We make handling equipment and sell it from a catalogue to parcel depots and warehouse integrators. Several of them want a small mobile robot with a comb deck, which carries one tote at a time from an infeed to a sorting station.

1. Volume is 500 a year. Works cost is to stay under €7,500, tooling included.
2. It carries 50 kg of goods, loose or in a 2.5 kg tote. Footprints run from 200 x 200 mm to 800 x 600 mm. Stations centre each load within 20 mm. Its centre of gravity lies within 80 mm of the deck's middle and 110 mm above the load's underside.
3. Existing stations have five fixed fingers, 25 mm wide at 88 mm pitch, which reach 65 mm below the load. Loads change over while the robot rolls through. Their underside must ride 415 mm above the floor, within 5 mm.
4. Speed is 3 m/s and acceleration 1.5 m/s², laden. It turns on the spot, and makes an emergency stop within 3 m.
5. Floors are dry coated concrete with edges and dips up to 5 mm. Printed position codes lie along the routes.
6. It measures at most 760 x 560 mm in plan. Two people must be able to lift it empty: 50 kg at most.
7. It runs two hours between charges at four starts a minute. Existing floor rails give 54 V and 20 A; they are 44 mm apart, 12 mm high and ramped at the ends.
8. It works inside a fence, under central control by wireless LAN. An open gate, a lost link or its own stop button must stop it. The button's mounting takes a 200 N push.
9. Its state can be seen from both ends.
10. A fitter changes the battery in ten minutes with hand tools.

We have our own machining, sheet-metal, welding, painting and assembly departments. Regular suppliers cover castings, forgings, plastics, rubber, springs, gears, plating and electronics.

## Design

**What the load and the stations ask**

The robot may weigh 50 kg; I aim for 45. With tote and goods that makes about 98 kg. Accelerating at 1.5 m/s² takes 98 x 1.5 = 147 N, and rolling drag adds about 17 N, so each of two driven wheels pushes 82 N. On a 150 mm wheel that is 6.1 N m.

The load's centre of gravity is 525 mm up, on a base that must fit in 760 mm. Tipping and grip will therefore decide the layout, not motor power.

The five fingers fix five grooves at 88 mm pitch, and so six ribs. The station's fixed fingers take the load off in passing, so the deck needs no lift or belt. That saves cost, mass and a powered axis.

**A deck that is all grooves**

Six profiles on a plate would work, but need end caps and six separate alignments. I take one hollow comb in HDPE with 4 mm walls. An injection mould can't core the closed hollow, and a tool of that size is hard to pay back over 500 decks a year. Rotational moulding makes the deck in one piece from a cheap tool, and the holes are routed afterwards.

The ribs are 30 mm thick at the foot and leave 58 mm for a 25 mm finger. The groove floor is at 332 mm and the load rides at 414.5 mm. The deck screws' heads stand 4.9 mm above that floor, so 77 mm of depth stays free. EPDM strips on the ribs keep the load from sliding.

Rotomoulded walls vary, so the deck's height comes from eight turned posts under the groove floors, each with a rubber ring that presses the floor up against its washer.

**Keeping the driven wheels pressed down**

Two driven wheels at mid-length turn the robot on the spot, with castors at the corners. On a rigid frame, a dip under a driven wheel would leave it hanging.

A sprung slide for each wheel cures that, but its force is the same at every load. I want about 220 N on each wheel laden. Two such wheels carry 440 N, and the empty robot weighs 45 x 9.81 = 441 N, so its castors would carry nothing.

Instead a rocker on each side joins the drive to the rear castor, so the wheel takes a share of every load. The pivot is 140 mm behind the axle and, going forwards, the castor touches the floor 258 mm behind the axle.

- Forwards, the payload adds 515 N x 198/338 / 2 x 118/258 = 69 N to each wheel. A 48 N spring on the rocker's nose, 240 mm from the pivot, takes 14 N off the pivot and adds (48 x 358 - 14 x 118)/258 = 60 N.
- In reverse the castors swing round and the shares become 49 N and 67 N, a tenth less in sum.

The pivot lies far aft for the sake of tipping: a load 80 mm behind the middle is still 60 mm ahead of it. It is also low, at 55 mm, so that the wheel's own push hardly unloads it.

A wheel that rises by h turns its rocker h/258, while the frame tilts the other way by 0.457h/338. The 2.5° of travel therefore covers 8 mm. Rubber stops end it both ways.

Carrier, castor arm and pedestal are milled from 6061. They hold bores and dowels in line, and their outlines need no tooling. The pivot pin is ground C45 in composite bushes. The front castors hang under bent 4 mm steel seats.

**Two drives on one line**

| For each wheel | Needed | Available |
|---|---|---|
| Torque | 6.1 N m | 1.25 x 8 x 0.95 = 9.5 N m rated, 15 peak |
| Speed | 3 m/s | 3060 / 8 = 382 rpm, 3.0 m/s |
| Reducer | 15 N m peak | 30 N m |

A direct drive with the same 70 mm motor would need 6.1/1.25 = 4.9 times its 18 mm stack, or 88 mm. The 8:1 planetary reducer is 36 mm long and saves 70 mm of magnet and copper.

The wheel runs on two 6005 bearings 18 mm apart. The tread's middle is only 17 mm outside the outer one, which carries 220 x 35/18 = 430 N, little for its size. Housings, hub and axle are turned, since their main fits are round. The polyurethane tread is moulded onto the grooved hub.

The two drives leave 12 mm between their caps. The floor camera therefore sits 76 mm behind the axle, 100 mm up, and looks through a window in the base.

**Stopping without skidding**

The emergency ramp holds each wheel to 85 N. That gives 170/98 = 1.73 m/s² and 9/(2 x 1.73) = 2.6 m; rolling drag shortens it a little. The spring-applied brake is sized to the same grip: 0.8 x 8/0.075 = 85 N.

A safety module has one latch for the button and one for the radio's heartbeat. Either starts the ramp, and after 2.2 s torque, main contactor and brake supply are cut, whatever the controller's firmware does.

**Frame, battery and covers**

A milled base, two 3 mm bulkheads and a 4 mm top plate form a box. The battery slides in low from the nose; contactors and fuses stand behind the axle. The electronics sit on one tray above, tested before it goes in.

The covers are two thermoformed ABS half shells. One-sided tools suit 500 a year, and plastic lets both antennas work behind them. Each shell slides under two studs, its two hooks catch behind the wheel guards, and it takes one screw a side.

**Power and cables**

I buy a 48 V, 10 Ah pack, a two-axis servo drive, a converter, radio, camera and castors. Two sprung contacts meet the floor rails; a diode and a contactor keep them dead away from the charger.

Running takes about (51 W rolling + 29 W for starts)/0.75 + 50 W of controls = 157 W. The pack holds 480 Wh.

Motor and feedback cables loop down beside the rocker's pivot, where they hardly move. Under the tray the battery's leads lie in clips on standoffs, clear of sheet edges.

**Building and servicing it**

Base, pedestals and contacts come first, then the bulkheads and battery tray. The rockers are built on the bench, slid onto their pins and clamped. Tray, wheel guards, panel, top plate and deck follow, then the battery, and the shells last.

To change the battery, the fitter takes off the front shell (two screws), the lamp plug and the gate (four screws), and pulls the handle. A rocker comes out sideways once both shells, its wheel guard, spring post and outer pivot screw are off and its two plugs are undone.

**Check against the brief**

1. Cost: not costed; this is due before release. The passive deck, rotomoulding, thermoformed shells and short motors serve it.
2. Load of 50 kg: to be tested. Estimates put the limit for lifting the front castors at about 100 mm behind the middle, in a stop in reverse. The load sensor is 72 mm ahead of the middle; a 200 mm load set 20 mm aft still reaches 80 mm. An 800 x 600 mm load, lengthwise, reaches up to 59 + 20 = 79 mm past the deck's ends. A 200 mm wide one stands on two ribs, 44 mm each side of the middle, and tips if its centre of gravity is 80 mm aside: a miss. Ribs that clear the fingers can't reach beyond 88 - 12.5 = 75.5 mm, so such loads must ride in a tote; the buyer has yet to agree.
3. Stations: grooves met, 58 mm wide for 25 and 77 mm deep for 65. Height: 414.5 mm as drawn; whether wear, squeeze and moulding spread stay within 4.5 mm has to be worked out. Changing loads over on the move is to be tested.
4. Speed: 3.0 m/s with nothing spare; tread wear and low battery voltage have to be worked in. Acceleration: torque suffices, but grip is to be tested; it needs friction of about 0.43. Turning on the spot: met. Stop: 2.6 m by calculation, with friction up to 0.49, to be tested. That leaves 0.4/3 = 0.13 s for the heartbeat's timeout and the module's response, both still to be set. A wet floor would lengthen it.
5. Dips of 5 mm: travel suffices, 8 mm forwards and 7.5 in reverse, but grip in them isn't shown. Edges: to be tested. Rolling at 0.3 m/s should carry it over, but from rest with the load forward it may spin its wheels. When they turn and the floor codes show no headway, the controller must therefore back off 300 mm and take the edge at that speed, which isn't programmed yet: gaining it takes 0.3²/(2 x 1.5) = 0.03 m, and the castors, with 30 mm of trail, need about 0.2 m to swing round. The central control would have to keep 400 mm behind the robot free for it; the buyer has yet to agree. A high spot under a front castor also takes load off that side's driven wheel; how much, there and in dips, must be calculated to settle the rocker spring. Codes: reading them at speed is to be tested; the camera sees 120 x 80 mm.
6. Size: met, 682 x 504 mm. Mass: about 45 kg, to be weighed.
7. Two hours: about three by calculation, to be tested. Rails: the contacts fit, resting at 10 mm and rising 5; that the 10 Ah pack takes 20 A is for its supplier to confirm.
8. Stop circuit: to be tested. A 200 N push on the button: met, about 25 MPa along the lipped panel and at most 200 x 58/4/24 = 121 MPa across it at the hole; 5052-H32 yields at about 190.
9. Lamps at both ends: visibility to be tested.
10. Battery change in ten minutes: to be tested.

The shells meet in plain butt seams and there is no bumper. The fence keeps people away; whether stations and other robots call for a bumper is still to be asked of the buyer.

design.py (build123d, millimetres) builds the pieces and their assembly, and ends with product, the parts list, where each made piece names the folder of its shop programs. Its other words: bodies: what moves as one, the first standing still; joins: how the copies of a body hold; joints: a tree, each at 0 in the pose drawn; stops: copies that meet at the end of a range; couples: gears, screws, belts and cables; rolls: how it runs on the floor; springs: their two ends; cables: drawn only; order: each copy with the way it comes from, and how far; show: about six seconds of the product at work; along: threaded on before the wire is fixed; carries: the load of its use; yearly: how many are made in a year; spec: the ratings, loads, sizes and flows of such a product; drives: what moves each axis; tools: tool points with their payload. Part 1 of 4:

FILE: design.py
import functools
import math

from build123d import *

# Tote carrier with a comb deck and differential drive. The nose is at -y, its left side at +x.

LOW = (Align.CENTER, Align.CENTER, Align.MIN)
HIGH = (Align.CENTER, Align.CENTER, Align.MAX)
CLEAR = {3: 3.4, 4: 4.5, 5: 5.5, 6: 6.6}  # clearance holes
PITCH = {3: 0.5, 4: 0.7, 5: 0.8, 6: 1, 10: 1.5, 16: 1.5}
CLINCH = {4: (5.4, 7.9, 2), 5: (6.4, 8.7, 2), 6: (8.7, 11, 4)}  # self-clinching nuts: hole, body, height
STANDOFF_D = 4.2
TAP_DEPTH, DRILL_DEPTH = 14, 18
DOWEL, DOWEL_PRESS, DOWEL_SLIP = (6, 20), 5.98, 6.02  # half of it is pressed into one piece, half slips into the other

# ---- Shells
SEAM, SHOULDER_R = 1, 14
SHELL_WALL, DECK_WALL, NECK_WALL = 3, 4, 3
SKIRT_Z, CREASE_Z, SHELL_TOP = 38, 122, 276
SKIRT_X, CREASE_X, TOP_X = 252, 247, 238
# height, half width, y where the facet starts, end of the facet, start of the end face, y of the end face's middle
FRONT_ROWS = [(SKIRT_Z, SKIRT_X, 222, (239, 263), (187, 313), 338), (CREASE_Z, CREASE_X, 205, (221, 262), (143, 319), 334), (SHELL_TOP, TOP_X, 142, (203, 246), (167, 286), 299)]
REAR_ROWS = [(SKIRT_Z, SKIRT_X, 226, (239, 266), (182, 306), 320), (CREASE_Z, CREASE_X, 204, (223, 258), (168, 301), 316), (SHELL_TOP, TOP_X, 150, (202, 248), (152, 291), 304)]
SIDE_LEAN = math.degrees(math.atan2(CREASE_X - TOP_X, SHELL_TOP - CREASE_Z))
SIDE_SCREW_Y, SIDE_SCREW_Z = 65, 196
SIDE_SCREW_X = CREASE_X - (SIDE_SCREW_Z - CREASE_Z) * math.tan(math.radians(SIDE_LEAN))
SIDE_HOLE, SHELL_WASHER = 7, (5.3, 15, 1.2)  # the wide hole takes up the forming tolerance
SHELL_STUDS, STUD_SLOT = [(x, 264) for x in (60, -60)], 9  # each shell's top slides under two coned studs
SHELL_STUD = [(8, 0), (8, 3.3), (13, 3.3), (21, 5.8), (21, 7), (CLEAR[5], 7), (CLEAR[5], 0)]
HOOK_Z, HOOK_L = 48, 110  # a hook in each skirt slides behind the shell bracket's edge
HOOK = [(0.5, 0), (14, 0), (14, 6.5), (-13, 6.5), (-13, 5.5), (-8, 3.4), (0.5, 3.4)]  # from that edge, and inward from the shell
CHIN_X, CHIN_RISE = 150, 12
ARCH_FOOT, ARCH_HEAD, ARCH_Z, ARCH_R = 158, 100, 90, 30
WINDOW_W, WINDOW_H, WINDOW_R, PANEL_Z = 172, 42, 14, 188

# ---- Deck and neck
DECK_Z, GROOVE_Z, RIB_Z = 305, 332, 413
DECK_W, DECK_L, BOW_R = 492, 682, 480
RIBS, RIB_PITCH, RIB_FOOT, RIB_TOP, RIB_R, EDGE_R = 6, 88, 30, 20, 8, 6
LEDGE_W, LEDGE_H = 9, 10  # the step under each outer rib
NOSE_Z, NOSE_R, NOSE_LEAN, NOSE_BACK = 372, 40, 5, 50
RIBS_X = [(k - (RIBS - 1) / 2) * RIB_PITCH for k in range(RIBS)]
GRIP_L, GRIP_W, GRIP_T = 460, 14, 1.5  # a black rubber strip on each rib, so that the load doesn't slide
PEG_D, PEG_BARB, PEGS_Y = 5, 6.4, [(k - 2.5) * 86 for k in range(6)]
NOTCH_Y, NOTCH_L, NOTCH_W, NOTCH_H, NOTCH_R = 217, 20, 14, 9, 5
NECK_W, NECK_L, NECK_R, NECK_DRAFT, NECK_GAP = 396, 500, 70, 3, 2
NECK_OPENING = (130, 330, 30)
PAD, PAD_SQUEEZE = (140, 22, 5), 1.5  # foam under the neck's rim and in front of the battery
DECK_POST_D, DECK_SPIGOT, DECK_SPIGOT_H = 20, 12, 7  # the washer seats on the spigot; a rubber ring, squeezed from 4 to 3, holds the groove floor up against it
DECK_POSTS = [(side * groove * RIB_PITCH, way * y) for groove, y in ((1, 200), (2, 150)) for side in (1, -1) for way in (1, -1)]
CUSHION_D, CUSHION_BORE, CUSHION_T = 20, 11.4, 4
LOAD_SENSOR_AT, LOAD_SENSOR_D, LOAD_SENSOR_HOLE, LOAD_SENSOR_PROUD = (0, -72), 18, 24, 3  # it stands proud of the groove's floor
SEAL_BORE, SEAL_FLANGE, SEAL_BARB = 17.2, (30, 2), (26, 3)  # a push-in grommet that grips its barrel

# ---- Frame
BASE_Z, BASE_T, BASE_FLOOR = 18, 16, 4
BASE_TOP = BASE_Z + BASE_T
BASE_EDGE = 0.4  # chamfer on the edges that a hand meets under the skirt
TONGUE_X, TONGUE_Y, EAR_X, EAR_Y, WHEEL_BAY_X, WHEEL_BAY_Y, TROUGH_Y = 96, 282, 232, 153, 180, 78, 37
POCKET_R = 11
POCKETS = [(x, y, 58, 58) for x in (33, -33) for y in (-78, -144, -210)] + [(x, -82, 40, 72) for x in (123, -123)]  # middle, sizes
WEB_X, BULKHEAD_T, BULKHEAD_Y, BULKHEAD_FOOT, BULKHEAD_HEAD = 93, 3, 275, 68, 126
DRIVE_GAP_Y, DRIVE_GAP_Z, DRIVE_GAP_R = 50, 164, 40
BULKHEAD_WINDOW = (142, 96, 64, 94)  # y, z, length, height; a key reaches the pivot's inner screw through it
SHEET_T, WEB_PLAY = 2, 0.2  # what goes between the webs is so much short of each
FOOT_SCREWS = [(79, y) for y in (-264, -62, 62, 264)]
HEAD_SCREWS = [(114, y) for y in (-222, 0, 222)]
WEB_GROMMET, SADDLE_AT, SADDLE_HOLE = (160, 242), (64, 252), 4.8
TOP_T, TOP_LEAD_IN = 4, 2.5  # the shells ride up its chamfered edge
TOP_Z = SHELL_TOP - SHELL_WALL - TOP_T
TOP_OUTLINE = [(222, 135), (187, 238), (150, 272)]
TOP_WINDOW_W, TOP_WINDOW_Y, SENSOR_STRIP, DRIVER_HOLE = 170, 165, 28, 10  # boards and units lift out through the windows
NECK_Z = TOP_Z + TOP_T + PAD[2] - PAD_SQUEEZE

# ---- Castors: 75 mm plate castors; the front ones under seats on the frame, the rear ones on the rockers
CASTOR_X, CASTOR_Y = 168, 228
CASTOR_D, CASTOR_W, CASTOR_H, CASTOR_TRAIL, CASTOR_PLATE, CASTOR_HOLES = 75, 25, 100, 30, (67, 77, 2.5), (51.5, 61.5)
SEAT_T, SEAT_X, SEAT_Y, SEAT_LEG_X, SEAT_FLANGE_Y, SEAT_FOOT_Y = 4, 210, 272, 124, 186, 123
SEAT_WEB_SCREWS = [(y, 122) for y in (202, 256)]
SEAT_FOOT_SCREWS = [(x, 134) for x in (142, 192)]
ANTENNA_AT, REAR_ANTENNA_AT = (192, 172), (170, 195)  # one stands on the right seat, one hangs from the top plate

# ---- Wheels and drives: stations along the axle, from the middle outward
WHEEL_D, WHEEL_W, WHEEL_X, RIM_D, CROWN = 150, 30, 217, 136, 0.8
AXLE_Z = WHEEL_D / 2
CAP_X, BRAKE_X, SHIELD_X, MOTOR_X, STACK_X, REDUCER_X, HOUSING_X, CARRIER_X, AXLE_X, SHAFT_X = 6, 37, 67, 74, 96, 132, 168, 186, 172, 36
RATIO, MOTOR_NM, MOTOR_RPM, EFFICIENCY = 8, 1.25, 3060, 0.95
MOTOR_D, REDUCER_D, BRAKE_D, STATOR_D, STACK_L = 84, 86, 58, 70, 18
WHEEL_PCD, HOUSING_PCD, TIE_PCD, BRAKE_PCD, ENCODER_PCD, HUB_WINDOW_PCD, HUB_WINDOW_D = 44, 74, 77, 50, 30, 90, 22
MOTOR_SOCKET_X, MOTOR_FLAT, CAP_SOCKET_X, CAP_FLAT, FLAT_PAST = 86, 40.5, 24, 32.5, 12  # each flat runs from the inner end to so far past its socket
SOCKET_THREAD, PLUG_SEAT, PLUG_TURN, PLUG_ARM = 16, 10, 19, 30  # M12 connectors in M16 x 1.5 holes
SOCKET_NUT, SOCKET_NECK, MOTOR_PLUG_AIM = (19, 2.8), 4.5, 8  # a socket has a full turn of spare thread over its lock nut, to aim its key; the motor's plug points aft and away from the web
LEAD_X, LEAD_R = 14, 18  # the feedback lead's service loop lies in the bottom of the cap
ENCODER_D, ENCODER_GAP, BOARD_T = 38, 4, 1.6
# Turned outlines: (diameter, height) and a chamfer, up the outside and down the inside
HUB = [(RIM_D, 0, 0.5), (RIM_D, WHEEL_W, 0.5), (0, WHEEL_W), (0, 26.5), (24, 26.5), (24, 22, 0.5), (124, 22), (124, 0, 1)]
AXLE = [(25.01, 0, 1), (25.01, 34), (30, 34), (32, 36), (32, 44, 1), (56, 44, 0.5), (56, 52, 0.5), (23.96, 52), (23.96, 56, 0.5), (20, 56, 0.3), (20, 28), (14, 28), (14, 0, 0.5)]  # k6 seats and a 30 mm abutment for two 6005
HOUSING = [(REDUCER_D, 0, 0.5), (REDUCER_D, 18, 0.5), (57.97, 18), (57.97, 46, 1), (42, 46, 0.8), (42, 38), (47, 38), (47, 0, 0.5)]  # H7 bore for two 6005
OUTER_SPACER = [(46.8, 0, 0.3), (46.8, 6, 0.3), (41, 6, 0.3), (41, 0, 0.3)]
INNER_SPACER = [(30, 0, 0.3), (30, 6, 0.3), (25.2, 6, 0.3), (25.2, 0, 0.3)]
MOTOR_HOUSING = [(MOTOR_D, 0, 0.3), (MOTOR_D, 58, 0.3), (49.97, 58), (49.97, 64, 0.5), (23, 64, 0.3), (23, 54), (28, 54), (28, 46, 0.5), (68, 46), (68, 40), (70.05, 40), (70.05, 0, 0.5)]
SHIELD = [(63.95, 0, 0.5), (63.95, 2), (MOTOR_D, 2, 0.3), (MOTOR_D, 7, 0.3), (70, 7), (70, 10, 0.5), (36, 10), (36, 16, 0.5), (28, 16, 0.5), (28, 6), (23, 6), (23, 0, 0.3)]
CAP = [(0, 0), (69, 0, 1.5), (69, 58), (MOTOR_D, 58, 0.3), (MOTOR_D, 63, 0.3), (64, 63, 0.5), (64, 30), (46, 30), (46, 4), (0, 4)]
SHAFT = [(9.98, 0, 0.5), (9.98, 33), (12.01, 33, 0.5), (12.01, 46), (16, 46, 0.3), (16, 58), (39.96, 58, 0.5), (39.96, 80), (44, 80, 0.3), (44, 82, 0.3), (16, 82), (16, 84, 0.3), (12.01, 84), (12.01, 94, 0.5), (9.98, 94), (9.98, 110, 0.5), (0, 110), (0, 3), (6.05, 3), (6.05, 0)]
# Grooves: root diameter, from, width
AXLE_GROOVE, HOUSING_GROOVE, O_RING_GROOVE = (23.9, 2.7, 1.3), (49.5, 6.15, 1.85), (47.5, 59.5, 2)  # DIN 471, DIN 472, O-ring 47.5 x 1.5
RIM_GROOVES = [(133, z, 4) for z in (7, 19)]  # they and the knurled, primed land between them hold the tread
WHEEL_BEARINGS, MOTOR_BEARINGS, SEAL_X = (176, 194), (74, 120), 207
SHAFT_KEYS, SMALL_KEY, LARGE_KEY, LARGE_KEY_X = (21, 103), (3, 10, 1.8), (5, 16, 3), 185  # DIN 6885: width, length, depth
AXLE_KEYWAY = 9.3

DECK_POST_L = GROOVE_Z - TOP_Z - TOP_T
DECK_POST = [(0, 0), (DECK_POST_D, 0, 0.5), (DECK_POST_D, DECK_POST_L - DECK_SPIGOT_H, 0.5), (DECK_SPIGOT, DECK_POST_L - DECK_SPIGOT_H), (DECK_SPIGOT, DECK_POST_L, 0.5), (0, DECK_POST_L)]

# ---- Suspension: on each side a rocker joins the drive to the rear castor, so that the drive wheel takes its share of every load
# The pivot lies far aft, which keeps the front castors down, and low, so that the wheel's own push hardly unloads it. A spring on the rocker's nose adds grip at every load
ARM_X, ARM_T, ROCK = 130, 34, 2.5
ARM_Z = CASTOR_H + ARM_T / 2
PIVOT_Y, PIVOT_Z, PIVOT_D, PIVOT_PLAY, PIVOT_TAP = 140, 55, 20, 0.1, (20, 24)
CARRIER_T, CARRIER_BORE = 12, 58
CARRIER_OUTLINE = [(-120, -15.5, 3), (-60, -15.5, 20), (-35, -44, 20), (35, -44, 20), (55, -35, 20), (156, -35, 15), (156, 66, 6), (70, 66, 20), (-35, 44, 20), (-120, 2, 6)]  # toward the tail, up from the axle, radius
ARM_OUTLINE = [(ARM_X, 74, 3), (CARRIER_X, 74, 3), (CARRIER_X, 166, 12), (202, 182, 8), (202, 267, 8), (ARM_X, 267, 8)]
ARM_WINDOWS, ARM_WINDOW_R = [(151, 130, 22, 92), (CASTOR_X, 226, 34, 64)], 8
ARM_SCREWS, ARM_DOWELS, ARM_TAP = [(y, z) for y in (102, 146) for z in (9, -9)], [(84, 0), (129, 0)], (15, 18)  # y, and height over the arm's middle
BUSH_D, BUSH_L, BUSH_FLANGE, PIVOT_WASHER = 23, 16.5, (30, 1.5), (10.5, 30, 2.5)
PEDESTAL, PEDESTAL_X, PEDESTAL_BACK = (64, 66, 37), 148, 16  # it holds both bushes, and ends so far behind the pivot
PEDESTAL_SCREWS, PEDESTAL_DOWELS = [[(x, y) for x in (20, -20)] for y in (-20, -40)]  # from its middle and the pivot
PIN_D, PIN_SEAT = PIVOT_D - 0.03, CARRIER_T - 0.5  # f7; it ends short of the carrier's outer face, so that its screw draws the carrier onto the collar
PIN_JOURNAL = PEDESTAL[0] + 2 * (BUSH_FLANGE[1] + PIVOT_PLAY)
PIN_X = PEDESTAL_X - PIN_JOURNAL / 2
PIN_COLLAR = CARRIER_X - PIN_X
PIN_L = PIN_COLLAR + PIN_SEAT
PIN = [(0, 0), (PIN_D, 0, 1), (PIN_D, PIN_JOURNAL), (30, PIN_JOURNAL, 0.3), (30, PIN_COLLAR, 0.3), (PIN_D, PIN_COLLAR), (PIN_D, PIN_L, 1), (0, PIN_L)]
BUMP_STOP, BUMP_STOP_AT = (20, 15, 12), (CARRIER_X + CARRIER_T / 2, -92)  # diameter, height, stud; it ends the wheel's drop
ROCKER_SPRING = (28, 2.5, 6.5, 55, 42)  # outside, wire, coils, free and fitted length: 3.7 N/mm, 48 N fitted, 9 N and 87 N at the stops
SPRING_LUG, SPRING_LUG_Z, SPRING_LUG_HOLE, SPRING_POCKET, SPRING_LUG_SCREWS = (40, 40, 16), 60, 16, (29, 3), (13, 7)  # its screws: each side of its middle, and over its underside
SPRING_AT, SPRING_Z = (CARRIER_X - SPRING_LUG[0] / 2, -100), SPRING_LUG_Z + SPRING_LUG[2] - SPRING_POCKET[1]
SPRING_SOCKET, STOP_RING_Z = (12, 4), 84  # the post stands in a socket of the base; a rubber ring under its shoulder meets the lug and ends the wheel's rise
SPRING_POST_Z = BASE_TOP - SPRING_SOCKET[1]
SPRING_SHANK, SPRING_SHOULDER, SPRING_HEAD = SPRING_SOCKET[0] - 0.1, STOP_RING_Z + CUSHION_T - SPRING_POST_Z, SPRING_Z + ROCKER_SPRING[4] - SPRING_POST_Z
SPRING_POST_L, SPRING_BORE = SPRING_HEAD + 4, (11, 20)  # its screw's head is sunk
SPRING_SCREW_SEAT = SPRING_POST_L - SPRING_BORE[1]
SPRING_POST = [(SPRING_SHANK, 0, 0.8), (SPRING_SHANK, SPRING_SHOULDER), (CUSHION_D, SPRING_SHOULDER, 0.3), (CUSHION_D, SPRING_HEAD - 6), (22.5, SPRING_HEAD - 6, 0.8), (22.5, SPRING_HEAD),
               (30, SPRING_HEAD, 0.3), (30, SPRING_POST_L, 0.5), (SPRING_BORE[0], SPRING_POST_L), (SPRING_BORE[0], SPRING_SCREW_SEAT), (CLEAR[6], SPRING_SCREW_SEAT), (CLEAR[6], 0)]

# ---- Shell bracket: a guard over the wheel, from the web to the base, that backs the whole seam
BRACKET_T, BRACKET_Z, BRACKET_X, BRACKET_EAR = 3, 213, 204, (84, 26)
BRACKET_Y, BRACKET_WING, BRACKET_FOOT_Y = 82, (108, 160, 180), 80  # the wing: half width, height, end of its slope
BRACKET_SCREWS, BRACKET_STUDS = [(214, y) for y in (94, -94)], [(y, 234) for y in (30, -30)]

# ---- Battery and electrics
BATTERY, BATTERY_Y, BATTERY_PLAY = (144, 170, 145), -161, 0.5  # it slides in from the nose, onto its socket
HANDLE_Z, HANDLE_W, HANDLE_ROOM, HANDLE_D = 112, 90, 30, 10
BATTERY_Z = BASE_TOP + BULKHEAD_T + SHEET_T
BATTERY_FRONT, BATTERY_BACK = BATTERY_Y - BATTERY[1] / 2, BATTERY_Y + BATTERY[1] / 2
BAR_L, BAR_EAR, LIP, BAR_LEAD_IN, BAR_SCREWS = 154, 22, 10, 30, [(-y, 171) for y in (120, 200)]
BAR_Y, BAR_Z = BATTERY_BACK - SHEET_T - BAR_L / 2, BATTERY_Z + BATTERY[2] + 1
CROSS_Z, CROSS_H, SOCKET, SOCKET_GAP, SOCKET_IN, SOCKET_BACK, SOCKET_SCREWS = 153, 40, (48, 16), 6, 10, 17, [(34, 0), (-34, 0)]
SOCKET_FLOAT, SOCKET_POST, SOCKET_EAR_HOLE, SOCKET_LIP = 1.5, (7.1, 8), 11, 1.5  # the socket floats on two two-piece rubber grommets, over M4 standoffs
CROSS_Y = BATTERY_BACK + SOCKET_GAP
CROSS_SCREWS = [(CROSS_Y + 16, CROSS_Z + z) for z in (11, -11)]
GATE_Y, GATE_Z, GATE_H, GATE_FOOT = BATTERY_FRONT - PAD[2] + PAD_SQUEEZE, 160, 48, 40
GATE_TONGUE, GATE_WINDOW, GATE_TAB, GATE_SOCKET, GATE_SOCKET_HOLE = 132, (100, 22), (28, 26), (70, -267), 10.2
GATE_SCREWS = [(-262, GATE_Z + z) for z in (13, -13)]
TRAY_Z, TRAY_Y, TRAY_SCREW = 196, 235, (188, 212)
TRAY_REST, TRAY_REST_L = (120, TRAY_Z - STANDOFF_D / 2), 12
TRAY_TOP = TRAY_Z + SHEET_T
ENTRY_HOLE, ENTRIES = 30, {"Left entry": (54, 63), "Middle entry": (0, 63), "Right entry": (-54, 63)}
# Where the entries grip each cable that passes the tray, and its diameter
THROUGH_TRAY = {"left motor": (59, 66, 6.5), "left feedback": (48, 60, 5), "resistor": (50, 71, 4), "thermal": (56, 74, 3), "right motor": (-59, 66, 6.5), "right feedback": (-48, 60, 5), "battery": (-58, 56, 3),
                "plus": (6, 60, 5), "minus": (-6, 60, 5), "camera": (0, 70, 4)}
# P-clips on standoffs hold the leads clear of every sheet's edge: on two bars under the tray, and on a lip at the tray's tail
CABLE_BARS, CABLE_BAR_L, CABLE_BAR_SCREW, BAR_CLIPS_X = [(20, 164), (110, 157)], 36, (10, 14), (-10, 17, 44, 71)  # y and z of each; its screws: each side of its middle, and over its underside
TRAY_LIP_L, LIP_CLIP_Z, LIP_CLIPS_X = 22, 212, (-49, -9, 21, 51)
CLIP_POST, CLIP_W, CLIP_T, CLIP_BEND, CLIP_HOLE, CLIP_REACH, CLIP_END, CLIP_SHUT = (7.1, 8), 10, 1.2, 1, 4.4, 8, 5, 2.6  # reach: from the cable to the screw; end: from there on
CLIP_WASHER = (4.3, 9, 0.8)
# What each clip holds, and its size: front bar, rear bar, lip
CLIPS = {"front return": 5, "front minus": 5, "front plus": 7, "battery": 3, "rear plus": 7, "drive plus": 5, "rear return": 5, "resistor": 7, "stop": 7, "reset": 7, "lamp": 7, "panel": 7}
BOARD_SIZE, BOARD_HOLES, BOARD_LIFT = (140, 70), (130, 60), 8
CONTROLLER_AT, DISTRIBUTION_AT = (0, -84), (0, 122)
# Bought units: case, and the holes in their two ears
DRIVE_UNIT, RADIO_UNIT, SAFETY_UNIT, CONVERTER_UNIT = ((140, 80, 30), (77, 0)), ((66, 76, 30), (0, 45)), ((66, 76, 30), (0, 45)), ((110, 50, 30), (62, 0))
CONTACTOR_UNIT, FUSE_UNIT, CAMERA_UNIT = ((38, 44, 48), (0, 29)), ((24, 48, 20), (0, 31)), ((44, 40, 36), (29, 0))
RESISTOR_UNIT, DIODE_UNIT, WEB_UNIT_AT = ((48, 66, 26), (0, 40)), ((24, 66, 20), (0, 40)), (203, 152)  # the left web cools the one, the right web the other
DRIVE_AT, RADIO_AT, SAFETY_AT, CONVERTER_AT = (0, 0), (44, -179), (-44, -179), (0, 196)
CONTACTORS_AT, FUSE_AT, CAMERA_AT, CAMERA_HOLE = [(44, 208), (-44, 208)], (0, 208), (0, 76), 30
LENS_Z, LENS_L, CAMERA_WINDOW = 100, 10, (100, 66)  # from this height the camera sees 120 x 80 of floor through the base
BRIDGE, BRIDGE_Y, BRIDGE_T, POSTS, POST_D, SOCKET_DEPTH = (80, 74), 91, 3, [(x, 120) for x in (30, -30)], 12, 6  # the camera stands on a plate on two posts
BRIDGE_Z = LENS_Z + LENS_L - BRIDGE_T
POST_L = BRIDGE_Z - BASE_TOP + SOCKET_DEPTH
POST = [(0, 0), (POST_D - 0.1, 0, 0.8), (POST_D - 0.1, POST_L, 0.5), (0, POST_L)]
EAR_T, PLUG_H, STUD_H, STUD_Y = 3, 8, 10, 13
CONTACT_Y, CONTACT_X, CONTACT_Z, CONTACT_TRAVEL, CONTACT_HOLE = 150, 22, 10, 5, 28
BLOCK, BLOCK_R, BLOCK_SCREWS, BLOCK_GUIDE, BLOCK_BORES, BLOCK_CAP_T = (96, 40, 36), 4, (82, 26), 12, (16.5, 23), 4
CONTACT = [(0, 0), (16.3, 0, 3), (16.3, 36), (22, 36, 0.3), (22, 40, 0.3), (13, 40), (13, 55, 0.3), (10, 55), (10, 70, 0.5), (0, 70)]
CONTACT_FLATS = 8  # they run in the cap, and hold the contact while its terminal is tightened
CONTACT_SPRING = (16, 1.2, 4, 29, 20)  # outside, wire, coils, free and fitted length
STRAP_AT = (70, 100)
LAMP_Y, LAMP_W, LAMP_FOOT, LAMP_LEG, LAMP_TILT, LAMP_SCREWS = 278, 124, 18, 40, 45, [(x, 270) for x in (30, -30)]
LAMP_BOARD, LAMP_HOLES, LAMP_ALONG, LAMP_LIFT, LENS_GAP, LENS_T, LAMP_CABLE_HOLE = (120, 26), 110, 24, 6, 5, 3, 10
LAMP_PLUG_L = 36.5
PANEL_Y, PANEL_H, PANEL_EAR, PANEL_SCREWS = 300, 52, 50, [(262, PANEL_Z + z) for z in (15, -15)]

# ---- The tail panel's row, in 16 mm holes: service port, start, brake release, reset, emergency stop
PORT_X, BUTTONS_X, STOP_X, PANEL_HOLE = 68, (38, 8, -22), -62, 16.2

# ---- The load: a Euro tote, 600 x 400
TOTE, TOTE_BASE, TOTE_WALL, TOTE_Y = (400, 600, 220), 10, 18, 10


# ---- Helpers
def polar(pcd, count, first=0):
    return [(pcd / 2 * math.cos(math.radians(first + 360 * k / count)), pcd / 2 * math.sin(math.radians(first + 360 * k / count))) for k in range(count)]


def grid(size, at=(0, 0)):
    return [(at[0] + x * size[0] / 2, at[1] + y * size[1] / 2) for x in (1, -1) for y in (1, -1)]


def both(points):
    """The points, and the same turned half round."""
    return list(points) + [(-x, -y) for x, y in points]


def ears(unit, at=(0, 0)):
    return [(at[0] + x, at[1] + y) for x, y in both([unit[1]])]


def chamfered(outline):
    """A turned outline with its chamfers worked in."""
    points = []
    for before, corner, after in zip(outline[-1:] + outline[:-1], outline, outline[1:] + outline[:1]):
        if len(corner) == 2:
            points.append(corner)
            continue
        for other in (before, after):
            dd, dz = other[0] - corner[0], other[1] - corner[1]
            share = corner[2] / math.hypot(dd / 2, dz)
            points.append((corner[0] + dd * share, corner[1] + dz * share))
    return points


def half_section(outline):
    with BuildSketch(Plane.XZ) as section:
        Polygon(*[(d / 2, z) for d, z in chamfered(outline)], align=None)
    return section.sketch


def ring_section(inner, outer, z, height):
    return half_section([(outer, z), (outer, z + height), (inner, z + height), (inner, z)])


def tapped_section(size, z, way, tapped=TAP_DEPTH, drilled=DRILL_DEPTH):
    """A blind tapped hole from the face at z: thread, core hole and drill point."""
    core = size - PITCH[size]
    return half_section([(d, z + way * depth) for d, depth in [(0, 0), (size, 0), (size, tapped), (core, tapped), (core, drilled), (0, drilled + 0.3 * core)]])


def bore(d, length, lead_in):
    """What a bore takes away from z = 0 down, with its lead-in."""
    return turned([(0, -length), (d, -length), (d, -lead_in), (d + 2 * lead_in, 0), (0, 0)])


def tapped_hole(size, *depths):
    with BuildPart(mode=Mode.PRIVATE) as hole:
        revolve(tapped_section(size, 0, -1, *depths), Axis.Z)
    return hole.part


def rounded(corners):
    """An outline from (x, y, radius)."""
    with BuildSketch() as outline:
        Polygon(*[corner[:2] for corner in corners], align=None)
        for x, y, radius in corners:
            if radius:
                fillet(outline.vertices().sort_by_distance((x, y, 0))[0], radius)
    return outline.sketch


def turned(outline):
    with BuildPart(mode=Mode.PRIVATE) as piece:
        revolve(half_section(outline), Axis.Z)
    return piece.part


def ring(inner, outer, height):
    return turned([(outer, 0), (outer, height), (inner, height), (inner, 0)])


def tapped_bar(outline, size, *depths):
    """Tapped at both ends."""
    with BuildPart(mode=Mode.PRIVATE) as bar:
        revolve(half_section(outline), Axis.Z)
        for z, way in ((0, 1), (outline[-1][1], -1)):
            revolve(tapped_section(size, z, way, *depths), Axis.Z, mode=Mode.SUBTRACT)
    return bar.part


def handed(points):
    """The points on the left side, and their mirror images on the right."""
    return [(side * x, y) for side in (1, -1) for x, y in points]


def flange(at, out, up, width, t, leg, angle=90, corner=3):
    """A bend of radius t and its leg. It leaves the sheet's edge at the point at, on the face toward which it bends."""
    plane = Plane(at, x_dir=out, z_dir=Vector(out).cross(Vector(up)))
    with BuildPart(mode=Mode.PRIVATE) as bent:
        with BuildSketch(plane):
            with BuildLine():
                inner, outer = CenterArc((0, t), t, -90, angle), CenterArc((0, t), 2 * t, -90, angle)
                run = (inner % 1) * leg
                Line(inner @ 0, outer @ 0)
                Polyline(inner @ 1, inner @ 1 + run, outer @ 1 + run, outer @ 1)
            make_face()
        extrude(amount=width / 2, both=True)
        if corner:
            tip = bent.faces().sort_by(Axis(at, plane.x_dir * run.X + plane.y_dir * run.Y))[-1]
            fillet(tip.edges().sort_by(SortBy.LENGTH)[:2], corner)
    return bent.part


# ---- Shells, neck and deck
def shell_outline(row, way, past):
    z, half, start, facet, end, middle = row
    at = lambda x, y: Vector(x, way * y, z)
    side = [Edge.make_line(at(half, -past), at(half, start)), Edge.make_line(at(half, start), at(*facet)), Edge.make_tangent_arc(at(*facet), at(*facet) - at(half, start), at(*end))]
    across = [Edge.make_three_point_arc(at(*end), at(0, middle), at(-end[0], end[1])), Edge.make_line(at(-half, -past), at(half, -past))]
    return Wire(side + across[:1] + [edge.mirror(Plane.YZ) for edge in side] + across[1:])


def row_at(low, high, z):
    share = (z - low[0]) / (high[0] - low[0])
    mix = lambda a, b: tuple(map(mix, a, b)) if isinstance(a, tuple) else a + share * (b - a)
    return mix(low, high)


def shell_body(rows, way, inset=0, below=0, past=(20, 20, 20)):
    """Half of the body as a solid: sides, facets, round corners and a bowed end. It runs past the seam."""
    rows = [row_at(rows[0], rows[1], SKIRT_Z - below), rows[1], row_at(rows[1], rows[2], SHELL_TOP - inset)]
    wires = [shell_outline(row, way, over) for row, over in zip(rows, past)]
    if inset:
        wires = [wire.offset_2d(-inset, kind=Kind.INTERSECTION) for wire in wires]
    body = Solid.make_loft(wires, ruled=True)
    return body.fillet(SHOULDER_R - inset, [edge for edge in body.edges().group_by(Axis.Z)[-1] if way * edge.center().Y > 0])


def neck_outline(gap=0):
    with BuildSketch() as outline:
        RectangleRounded(NECK_W + 2 * gap, NECK_L + 2 * gap, NECK_R + gap)
    return outline.sketch


def side_screw(side, way):
    return Location((side * SIDE_SCREW_X, way * SIDE_SCREW_Y, SIDE_SCREW_Z), (0, side * (90 - SIDE_LEAN), 0))


def stud_slots(way):
    """They open into the neck's opening, and end 2 beyond the studs."""
    with BuildSketch() as slots:
        with Locations(*[(x, way * (y - 10)) for x, y in SHELL_STUDS]):
            SlotCenterToCenter(24, STUD_SLOT, rotation=90)
    return slots.sketch


def half_shell(rows, way):
    outside, room = shell_body(rows, way), shell_body(rows, way, SHELL_WALL, 10, (40, 40, 40))
    with BuildPart(mode=Mode.PRIVATE) as shell:
        add(outside)
        add(room, mode=Mode.SUBTRACT)
        split(bisect_by=Plane((0, way * SEAM / 2, 0), z_dir=(0, way, 0)))
        extrude(Pos(0, 0, TOP_Z) * neck_outline(NECK_GAP), amount=10, dir=(0, 0, 1), mode=Mode.SUBTRACT)
        extrude(Pos(0, 0, TOP_Z) * stud_slots(way), amount=10, dir=(0, 0, 1), mode=Mode.SUBTRACT)
        with Locations(*[side_screw(side, way) for side in (1, -1)]):
            Cylinder(SIDE_HOLE / 2, 10, mode=Mode.SUBTRACT)
    return shell.part


def chin_trim():
    """The nose's lower edge, as (x, z)."""
    with BuildSketch() as trim:
        with BuildLine():
            ThreePointArc((-CHIN_X, SKIRT_Z - 1), (0, SKIRT_Z + CHIN_RISE), (CHIN_X, SKIRT_Z - 1))
            Polyline((CHIN_X, SKIRT_Z - 1), (CHIN_X, SKIRT_Z - 20), (-CHIN_X, SKIRT_Z - 20), (-CHIN_X, SKIRT_Z - 1))
        make_face()
    return trim.sketch


def make_front_shell():
    plain, trim = half_shell(FRONT_ROWS, -1), chin_trim()
    with BuildPart() as shell:
        add(plain)
        extrude(Plane.XZ.offset(FRONT_ROWS[0][-1] + 5) * trim, amount=40, dir=(0, 1, 0), mode=Mode.SUBTRACT)
    return shell.part


def rear_openings():
    """The arch for the lamp and the panel's window, as (x, z)."""
    with BuildSketch() as openings:
        Polygon((-ARCH_FOOT, SKIRT_Z - 20), (ARCH_FOOT, SKIRT_Z - 20), (ARCH_FOOT, SKIRT_Z - 1), (ARCH_HEAD, ARCH_Z), (-ARCH_HEAD, ARCH_Z), (-ARCH_FOOT, SKIRT_Z - 1), align=None)
        fillet(openings.vertices().group_by(Axis.Y)[-1], ARCH_R)
        with Locations((0, PANEL_Z)):
            RectangleRounded(WINDOW_W, WINDOW_H, WINDOW_R)
    return openings.sketch


def make_rear_shell():
    plain, openings = half_shell(REAR_ROWS, 1), rear_openings()
    with BuildPart() as shell:
        add(plain)
        extrude(Plane.XZ.offset(-PANEL_Y + 10) * openings, amount=40, dir=(0, 1, 0), mode=Mode.SUBTRACT)
    return shell.part


def make_shell_stud():
    return turned(SHELL_STUD)


def make_skirt_hook():
    with BuildPart() as hook:
        with BuildSketch():
            Polygon(*HOOK, align=None)
        extrude(amount=HOOK_L / 2, both=True)
    return hook.part


def neck_body(inset=0, below=0):
    low, high = -below, DECK_Z - NECK_Z - inset
    outlines = [Pos(0, 0, z) * neck_outline(-inset - z * math.tan(math.radians(NECK_DRAFT))) for z in (low, high)]
    with BuildPart(mode=Mode.PRIVATE) as body:
        loft(outlines, ruled=True)
        fillet(body.edges().group_by(Axis.Z)[-1], 2 * NECK_WALL - inset)
    return body.part


def make_neck():
    outside, room = neck_body(), neck_body(NECK_WALL, 5)
    with BuildPart() as neck:
        add(outside)
        add(room, mode=Mode.SUBTRACT)
        with BuildSketch(Plane.XY.offset(DECK_Z - NECK_Z)):
            RectangleRounded(*NECK_OPENING)
            with Locations(*DECK_POSTS):
                Circle(DECK_POST_D / 2 + 0.5)
        extrude(amount=-2 * NECK_WALL, mode=Mode.SUBTRACT)
    return neck.part


@functools.cache
def deck_body():
    """The comb, cut to its bowed ends; z = 0 is its underside."""
    floor, top, knee = GROOVE_Z - DECK_Z, RIB_Z - DECK_Z, NOSE_Z - DECK_Z
    half = [point for x in RIBS_X[RIBS // 2:] for point in ((x - RIB_FOOT / 2, floor), (x - RIB_TOP / 2, top), (x + RIB_TOP / 2, top), (x + RIB_FOOT / 2, floor))][:-1]
    half += [(DECK_W / 2 - 1 - LEDGE_W, floor + 2), (DECK_W / 2 - 1, floor + 2 - LEDGE_H), (DECK_W / 2, 0)]
    with BuildSketch(Plane.XZ) as comb:
        Polygon(*half[::-1], *[(-x, z) for x, z in half], align=None)
        for z, radius in ((top, RIB_R), (floor, 4), (floor + 2, 4), (floor + 2 - LEDGE_H, RIB_R), (0, 7)):
            fillet(comb.vertices().filter_by_position(Axis.Y, z - 0.01, z + 0.01), radius)
    with BuildSketch(Plane.YZ) as nose:
        Polygon((-20, -20), (BOW_R + 1, -20), (BOW_R - NOSE_LEAN, knee), (BOW_R - NOSE_BACK, top + 20), (-20, top + 20), align=None)
        fillet(nose.vertices().filter_by_position(Axis.Y, knee - 1, knee + 1), NOSE_R)
        split(bisect_by=Plane.YZ)
    bow = Pos(0, DECK_L / 2 - BOW_R) * Rot(0, 0, 180) * Solid.revolve(nose.sketch.face(), 360, Axis.Z)
    with BuildPart(mode=Mode.PRIVATE) as deck:
        extrude(comb.sketch, amount=DECK_L / 2 + 20, both=True)
        for turn in (0, 180):
            add(Rot(0, 0, turn) * bow, mode=Mode.INTERSECT)
        fillet(deck.edges().filter_by(lambda edge: edge.length < 200), EDGE_R)
    return deck.part


def deck_hollow():
    return deck_body().solid().offset_3d(None, -DECK_WALL)


def make_deck():
    outside, room = deck_body(), deck_hollow()
    with BuildPart() as deck:
        add(outside)
        add(room, mode=Mode.SUBTRACT)
        with Locations(*DECK_POSTS):  # the posts pass the lower skin and carry the groove floors
            Cylinder(DECK_POST_D / 2 + 0.5, 4 * DECK_WALL, mode=Mode.SUBTRACT)
            Cylinder(DECK_SPIGOT / 2 + 0.5, GROOVE_Z - DECK_Z + 1, align=LOW, mode=Mode.SUBTRACT)
        with Locations(LOAD_SENSOR_AT):
            Cylinder(LOAD_SENSOR_HOLE / 2, GROOVE_Z - DECK_Z + 1, align=LOW, mode=Mode.SUBTRACT)
        with Locations(*[(x, y, RIB_Z - DECK_Z) for x in RIBS_X for y in PEGS_Y]):
            Cylinder(PEG_D / 2, 3 * DECK_WALL, mode=Mode.SUBTRACT)
        with BuildSketch():  # notches in the lower edge, which also vent and drain it
            with GridLocations(DECK_W, 2 * NOTCH_Y, 2, 2):
                RectangleRounded(2 * NOTCH_W, NOTCH_L, NOTCH_R)
        extrude(amount=NOTCH_H, mode=Mode.SUBTRACT)
    return deck.part


def rib_section():
    """z = 0 is the rib's top."""
    with BuildSketch() as rib:
        Polygon((-RIB_FOOT / 2, GROOVE_Z - RIB_Z), (RIB_FOOT / 2, GROOVE_Z - RIB_Z), (RIB_TOP / 2, 0), (-RIB_TOP / 2, 0), align=None)
        fillet(rib.vertices().group_by(Axis.Y)[-1], RIB_R)
    return rib.sketch


def make_grip_strip():
    rib, neck = rib_section(), DECK_WALL + 0.4
    peg = turned([(0, -neck - 4), (3, -neck - 4), (PEG_BARB, -neck), (PEG_D - 0.1, -neck), (PEG_D - 0.1, 0.5), (0, 0.5)])
    with BuildPart() as strip:
        with BuildSketch(Plane.XZ):
            add(rib)
            offset(amount=GRIP_T)
            add(rib, mode=Mode.SUBTRACT)
            Rectangle(GRIP_W, GRIP_W, mode=Mode.INTERSECT)
        extrude(amount=GRIP_L / 2, both=True)
        with Locations(*[(0, y) for y in PEGS_Y]):
            add(peg)
    return strip.part


def make_deck_post():
    return tapped_bar(DECK_POST, 6)


def make_deck_cushion():
    return ring(CUSHION_BORE, CUSHION_D, CUSHION_T)


# ---- Frame
WEB_OUT = WEB_X + BULKHEAD_T
BASE_SEAT_SCREWS = handed([(x, -y) for x, y in SEAT_FOOT_SCREWS])
BASE_PEDESTAL_SCREWS, BASE_DOWELS = [handed([(PEDESTAL_X + x, PIVOT_Y + y) for x, y in points]) for points in (PEDESTAL_SCREWS, PEDESTAL_DOWELS)]
SPRING_POSTS = handed([SPRING_AT])
BASE_M6 = both(FOOT_SCREWS) + BASE_SEAT_SCREWS + BASE_PEDESTAL_SCREWS + SPRING_POSTS + handed([BUMP_STOP_AT] + BRACKET_SCREWS)
BASE_UNIT_SCREWS = [point for at in CONTACTORS_AT for point in ears(CONTACTOR_UNIT, at)] + ears(FUSE_UNIT, FUSE_AT)
BASE_M4 = BASE_UNIT_SCREWS + LAMP_SCREWS + grid(BLOCK_SCREWS, (0, CONTACT_Y)) + [STRAP_AT]
WEB_UNIT_SCREWS = [(WEB_UNIT_AT[0] + way * RESISTOR_UNIT[1][1], WEB_UNIT_AT[1]) for way in (1, -1)]
CABLE_BAR_SCREWS = [(y + way * CABLE_BAR_SCREW[0], z + CABLE_BAR_SCREW[1]) for y, z in CABLE_BARS for way in (-1, 1)]
CONTACTS = [(side * CONTACT_X, CONTACT_Y) for side in (1, -1)]
SINK_D = 13.6  # for ISO 10642 M6


def base_outline():
    with BuildSketch() as outline:
        Rectangle(2 * TONGUE_X, 2 * TONGUE_Y)
        Rectangle(2 * EAR_X, 2 * EAR_Y)
        with Locations((EAR_X, 0), (-EAR_X, 0)):
            Rectangle(2 * (EAR_X - WHEEL_BAY_X), 2 * WHEEL_BAY_Y, mode=Mode.SUBTRACT)
        fillet(outline.vertices().filter_by(lambda corner: abs(abs(corner.X) - WHEEL_BAY_X) > 1), POCKET_R)
        fillet(outline.vertices().filter_by(lambda corner: abs(abs(corner.X) - WHEEL_BAY_X) < 1), POCKET_R)
    return outline.sketch


def camera_window():
    with BuildSketch(Pos(*CAMERA_AT)) as window:
        RectangleRounded(*CAMERA_WINDOW, POCKET_R)
    return window.sketch


def make_base():
    outline, window = base_outline(), camera_window()
    post_socket, spring_socket, dowel_hole = bore(POST_D, SOCKET_DEPTH, 0.4), bore(*SPRING_SOCKET, 0.4), bore(DOWEL_PRESS, DOWEL[1] / 2, 0.4)
    with BuildPart() as base:
        extrude(outline, amount=BASE_T, dir=(0, 0, 1))
        extrude(window, amount=BASE_T, mode=Mode.SUBTRACT)
        chamfer(base.edges().group_by(Axis.Z)[-1], BASE_EDGE)
        for points, d in ((BASE_M6, 6), (BASE_M4, 4), (CONTACTS, CONTACT_HOLE)):
            with Locations(*points):
                Hole(d / 2)
        chamfer(base.edges().group_by(Axis.Z)[0], BASE_EDGE)
        with BuildSketch(Plane.XY.offset(BASE_T)):
            Rectangle(2 * EAR_X, 2 * TROUGH_Y)  # the drives dip into this trough
            for x, y, w, l in POCKETS:
                with Locations((x, y)):
                    RectangleRounded(w, l, POCKET_R)
        extrude(amount=BASE_FLOOR - BASE_T, mode=Mode.SUBTRACT)
        for points, socket in ((POSTS, post_socket), (SPRING_POSTS, spring_socket), (BASE_DOWELS, dowel_hole)):
            with Locations(*[(x, y, BASE_T) for x, y in points]):
                add(socket, mode=Mode.SUBTRACT)
        with Locations(*[Location((x, y, 0), (180, 0, 0)) for x, y in POSTS]):
            CounterSinkHole(CLEAR[6] / 2, SINK_D / 2, counter_sink_angle=90)
    return base.part


def make_bulkhead():
    """A Z section; x = 0 is the web's inner face, z = 0 the foot's underside."""
    t, high = BULKHEAD_T, TOP_Z - BASE_TOP
    feet = [flange((0, way * (BULKHEAD_Y + DRIVE_GAP_Y) / 2, 2 * t), (0, 0, -1), (-1, 0, 0), BULKHEAD_Y - DRIVE_GAP_Y, t, WEB_X - BULKHEAD_FOOT - t) for way in (1, -1)]
    head = flange((t, 0, high - 2 * t), (0, 0, 1), (1, 0, 0), 2 * BULKHEAD_Y, t, BULKHEAD_HEAD - WEB_X - 2 * t)
    mirrored = lambda points: sorted({(way * y, z - BASE_TOP) for y, z in points for way in (1, -1)})  # the same piece serves both sides
    holes = [(SEAT_WEB_SCREWS, CLINCH[6][0]), (BAR_SCREWS + CABLE_BAR_SCREWS + [TRAY_SCREW] + PANEL_SCREWS + CROSS_SCREWS + GATE_SCREWS[1:], CLEAR[5]), ([WEB_GROMMET], 20),
             ([SADDLE_AT], SADDLE_HOLE), (BRACKET_STUDS[:1], 5), ([TRAY_REST], STANDOFF_D), (WEB_UNIT_SCREWS, CLINCH[4][0])]
    with BuildPart() as bulkhead:
        with BuildSketch(Plane.YZ):
            with Locations((0, high / 2)):
                Rectangle(2 * BULKHEAD_Y, high - 4 * t)
            RectangleRounded(2 * DRIVE_GAP_Y, 2 * (DRIVE_GAP_Z - BASE_TOP), DRIVE_GAP_R, mode=Mode.SUBTRACT)
            with Locations(*mirrored([BULKHEAD_WINDOW[:2]])):
                RectangleRounded(*BULKHEAD_WINDOW[2:], 12, mode=Mode.SUBTRACT)
            for points, d in holes:
                with Locations(*mirrored(points)):
                    Circle(d / 2, mode=Mode.SUBTRACT)
        extrude(amount=t)
        add(feet + [head])
        for points, z, d in ((FOOT_SCREWS, 0, CLEAR[6]), (HEAD_SCREWS, high - t, CLINCH[6][0])):
            with Locations(*[(x - WEB_X, y, z) for x, y in points]):
                Cylinder(d / 2, t, align=LOW, mode=Mode.SUBTRACT)
    return bulkhead.part


def top_outline():
    quarter = TOP_OUTLINE + [(-x, y) for x, y in TOP_OUTLINE[::-1]]
    return rounded([(x, y, 20) for x, y in both(quarter)])


def top_blank():
    outline, covered = top_outline(), [at for at in TRAY_UNIT_SCREWS if abs(at[1]) > TOP_WINDOW_Y]
    with BuildPart(mode=Mode.PRIVATE) as plate:
        with BuildSketch():
            add(outline)
            for way in (1, -1):
                near, far = LOAD_SENSOR_AT[1] + way * SENSOR_STRIP / 2, way * TOP_WINDOW_Y
                with Locations((0, (near + far) / 2)):
                    RectangleRounded(TOP_WINDOW_W, abs(far - near), 10, mode=Mode.SUBTRACT)
            for points, d in ((both(HEAD_SCREWS) + DECK_POSTS + [REAR_ANTENNA_AT], CLEAR[6]), (both(SHELL_STUDS), CLINCH[5][0]), ([LOAD_SENSOR_AT], LOAD_SENSOR_D + 0.5), (covered, DRIVER_HOLE)):
                with Locations(*points):
                    Circle(d / 2, mode=Mode.SUBTRACT)
        extrude(amount=TOP_T)
    return plate.part


def make_top_plate():
    blank = top_blank()
    with BuildPart() as plate:
        add(blank)
        chamfer(plate.faces().sort_by(Axis.Z)[-1].outer_wire().edges(), TOP_LEAD_IN)
    return plate.part

def castor_seat(antenna):
    """The origin is on the swivel axis, under the seat. One flange goes up the bulkhead, one leg down to the base."""
    t, drop = SEAT_T, CASTOR_H - BASE_TOP
    x0, x1, x2 = (x - CASTOR_X for x in (WEB_X + BULKHEAD_T + 2 * t, SEAT_LEG_X, SEAT_X))
    y0, y1, y2 = (y - CASTOR_Y for y in (EAR_Y + t, SEAT_FLANGE_Y, SEAT_Y))
    legs = [flange((x0, (y1 + y2) / 2, t), (-1, 0, 0), (0, 0, 1), y2 - y1, t, 28),
            flange(((x1 + x2) / 2, y0, 0), (0, -1, 0), (0, 0, -1), x2 - x1, t, drop - 3 * t, corner=0),
            flange(((x1 + x2) / 2, y0 - 2 * t, 2 * t - drop), (0, 0, -1), (0, -1, 0), x2 - x1, t, EAR_Y - 2 * t - SEAT_FOOT_Y)]
    with BuildPart(mode=Mode.PRIVATE) as seat:
        with BuildSketch() as top:
            Polygon((x1, y0), (x2, y0), (x2, y2), (x0, y2), (x0, y1), align=None)
            fillet(top.vertices().sort_by_distance((x2, y2, 0))[0], 15)
            with Locations(*grid(CASTOR_HOLES)):
                Circle(CLINCH[6][0] / 2, mode=Mode.SUBTRACT)
            if antenna:
                with Locations((ANTENNA_AT[0] - CASTOR_X, ANTENNA_AT[1] - CASTOR_Y)):
                    Circle(CLEAR[6] / 2, mode=Mode.SUBTRACT)
        extrude(amount=t)
        add(legs)
        with Locations(*[Location((x0 - 2 * t, y - CASTOR_Y, z - CASTOR_H), (0, 90, 0)) for y, z in SEAT_WEB_SCREWS], *[(x - CASTOR_X, y - CASTOR_Y, -drop) for x, y in SEAT_FOOT_SCREWS]):
            Cylinder(CLEAR[6] / 2, t, align=LOW, mode=Mode.SUBTRACT)
    return seat.part


def make_antenna_seat():
    return castor_seat(True)


def make_plain_seat():
    other_hand = castor_seat(False)
    with BuildPart() as seat:
        add(other_hand.mirror(Plane.YZ))
    return seat.part


def make_castor_plate():
    with BuildPart() as plate:
        with BuildSketch():
            RectangleRounded(*CASTOR_PLATE[:2], 6)
            with Locations(*grid(CASTOR_HOLES)):
                Circle(CLEAR[6] / 2, mode=Mode.SUBTRACT)
        extrude(amount=-CASTOR_PLATE[2])
        revolve(half_section([(0, -16.5), (15, -16.5), (15, -14.2), (10, -14.2), (10, -6.9), (46, -6.9), (36, -2.5), (0, -2.5)]), Axis.Z)  # upper race and king pin
    return plate.part


def make_castor_fork():
    axle = CASTOR_D / 2 - CASTOR_H
    with BuildPart() as fork:
        with BuildSketch(Plane.YZ):
            with Locations((CASTOR_TRAIL, axle)):
                Circle(10)
            Polygon((-25, -11.5), (-25, -20), (CASTOR_TRAIL - 8, axle - 5), (CASTOR_TRAIL + 9, axle + 3), (25, -11.5), align=None)
        extrude(amount=18.5, both=True)
        with Locations((0, 0, -14)):
            Box(32, 120, CASTOR_H, align=HIGH, mode=Mode.SUBTRACT)
        revolve(half_section([(50, -11.5), (46, -7), (10.2, -7), (10.2, -11.5)]), Axis.Z)  # lower race
        Cylinder(5.1, 30, mode=Mode.SUBTRACT)
        with Locations(Location((0, CASTOR_TRAIL, axle), (0, 90, 0))):
            Cylinder(4, 41)
    return fork.part


def make_castor_wheel():
    with BuildPart() as wheel:
        Cylinder(CASTOR_D / 2, CASTOR_W)
        fillet(wheel.edges().filter_by(GeomType.CIRCLE), 4)
        for z in (-CASTOR_W / 2, CASTOR_W / 2 - 7):
            revolve(ring_section(18, 52, z, 7), Axis.Z, mode=Mode.SUBTRACT)
        Cylinder(9, 31.6)
        Hole(4.05)
    return wheel.part


# ---- Suspension
CARRIER_PIVOT = (PIVOT_Y, PIVOT_Z - AXLE_Z)
CARRIER_SCREWS, CARRIER_DOWELS = [[(y, ARM_Z - AXLE_Z + z) for y, z in points] for points in (ARM_SCREWS, ARM_DOWELS)]
LUG_HOLES = [(way * SPRING_LUG_SCREWS[0], SPRING_LUG_SCREWS[1]) for way in (1, -1)]
CARRIER_LUG_SCREWS = [(SPRING_AT[1] + y, SPRING_LUG_Z - AXLE_Z + z) for y, z in LUG_HOLES]
CASTOR_SCREWS = grid(CASTOR_HOLES, (CASTOR_X, CASTOR_Y))


def make_carrier():
    """The rocker's plate, about the axle. Both faces are alike, so it serves both sides."""
    outline = rounded(CARRIER_OUTLINE)
    bores = [([(0, 0)], bore(CARRIER_BORE, CARRIER_T, 0.5)), ([CARRIER_PIVOT], bore(PIVOT_D, CARRIER_T, 0.5)), (CARRIER_DOWELS, bore(DOWEL_SLIP, CARRIER_T, 0.4))]
    with BuildPart() as carrier:
        extrude(outline, amount=CARRIER_T, dir=(0, 0, 1))
        for points, hole in bores:
            with Locations(*[Location((x, y, z), (turn, 0, 0)) for x, y in points for z, turn in ((CARRIER_T, 0), (0, 180))]):
                add(hole, mode=Mode.SUBTRACT)
        with Locations(*polar(HOUSING_PCD, 4, 45), *CARRIER_SCREWS, *CARRIER_LUG_SCREWS):
            Hole(CLEAR[6] / 2)
    return carrier.part


def make_castor_arm():
    """It holds the rear castor; z = 0 is its middle. Turned over, it serves the right side."""
    outline, castor_hole = rounded(ARM_OUTLINE), tapped_hole(6)
    screw_hole, dowel_hole = tapped_hole(6, *ARM_TAP), bore(DOWEL_PRESS, DOWEL[1] / 2, 0.4)
    with BuildPart() as arm:
        with BuildSketch():
            add(outline)
            for x, y, w, l in ARM_WINDOWS:
                with Locations((x, y)):
                    RectangleRounded(w, l, ARM_WINDOW_R, mode=Mode.SUBTRACT)
        extrude(amount=ARM_T / 2, both=True)
        with Locations(*[Location((x, y, z), (turn, 0, 0)) for x, y in CASTOR_SCREWS for z, turn in ((ARM_T / 2, 0), (-ARM_T / 2, 180))]):
            add(castor_hole, mode=Mode.SUBTRACT)
        for points, hole in ((ARM_SCREWS, screw_hole), (ARM_DOWELS, dowel_hole)):
            with Locations(*[Location((CARRIER_X, y, z), (0, 90, 0)) for y, z in points]):
                add(hole, mode=Mode.SUBTRACT)
    return arm.part


def pedestal_outline():
    """Seen from above, with the pivot on y = 0."""
    with BuildSketch() as outline:
        with Locations((0, PEDESTAL_BACK - PEDESTAL[1] / 2)):
            RectangleRounded(*PEDESTAL[:2], 2)
    return outline.sketch


def make_pedestal():
    (wide, _, high), outline = PEDESTAL, pedestal_outline()
    seat, dowel_hole = bore(BUSH_D, wide, 0.5), bore(DOWEL_SLIP, DOWEL[1] / 2 + 1, 0.4)
    with BuildPart() as pedestal:
        extrude(outline, amount=high)
        with Locations(*[Location((side * wide / 2, 0, PIVOT_Z - BASE_TOP), (0, side * 90, 0)) for side in (1, -1)]):
            add(seat, mode=Mode.SUBTRACT)
        with Locations(*PEDESTAL_SCREWS):
            Hole(CLEAR[6] / 2)
        with Locations(*[Location((x, y, 0), (180, 0, 0)) for x, y in PEDESTAL_DOWELS]):
            add(dowel_hole, mode=Mode.SUBTRACT)
    return pedestal.part


def spring_lug_outline():
    with BuildSketch() as outline:
        RectangleRounded(*SPRING_LUG[:2], 2)
    return outline.sketch


def make_spring_lug():
    """The spring's seat on the rocker's nose; the post passes through it. The carrier lies at +x."""
    (wide, _, high), outline, pocket, screw_hole = SPRING_LUG, spring_lug_outline(), bore(*SPRING_POCKET, 0.5), tapped_hole(6, *ARM_TAP)
    with BuildPart() as lug:
        extrude(outline, amount=high)
        Hole(SPRING_LUG_HOLE / 2)
        with Locations((0, 0, high)):
            add(pocket, mode=Mode.SUBTRACT)
        with Locations(*[Location((wide / 2, y, z), (0, 90, 0)) for y, z in LUG_HOLES]):
            add(screw_hole, mode=Mode.SUBTRACT)
    return lug.part


def make_spring_post():
    return turned(SPRING_POST)


def coil_spring(outside, wire, _coils, _free, fitted):
    return ring(outside - 2 * wire, outside, fitted)


def make_rocker_spring():
    return coil_spring(*ROCKER_SPRING)


def make_pivot_pin():
    return tapped_bar(PIN, 10, *PIVOT_TAP)


def make_pivot_bush():
    """z = 0 is the flange's underside."""
    flange_d, t = BUSH_FLANGE
    return turned([(BUSH_D, t - BUSH_L, 0.4), (BUSH_D, 0), (flange_d, 0), (flange_d, t), (PIVOT_D, t, 1), (PIVOT_D, t - BUSH_L)])


def make_bump_stop():
    d, high, stud = BUMP_STOP
    return turned([(0, -stud), (6, -stud, 0.6), (6, 0), (d, 0), (d, high), (0, high)])


def make_dowel():
    d, length = DOWEL
    return turned([(0, 0), (d, 0, 0.6), (d, length, 0.6), (0, length)])


# The inner face of the shell bracket's wall, which leans like the shells' sides: x runs toward the tail, y up the wall
BRACKET_WALL = Plane((side_screw(1, 0) * Pos(0, 0, -SHELL_WALL - BRACKET_T)).position, x_dir=(0, 1, 0), z_dir=side_screw(1, 0).z_axis.direction)


def up_the_wall(z):
    return (z - BRACKET_WALL.origin.Z) / BRACKET_WALL.y_dir.Z
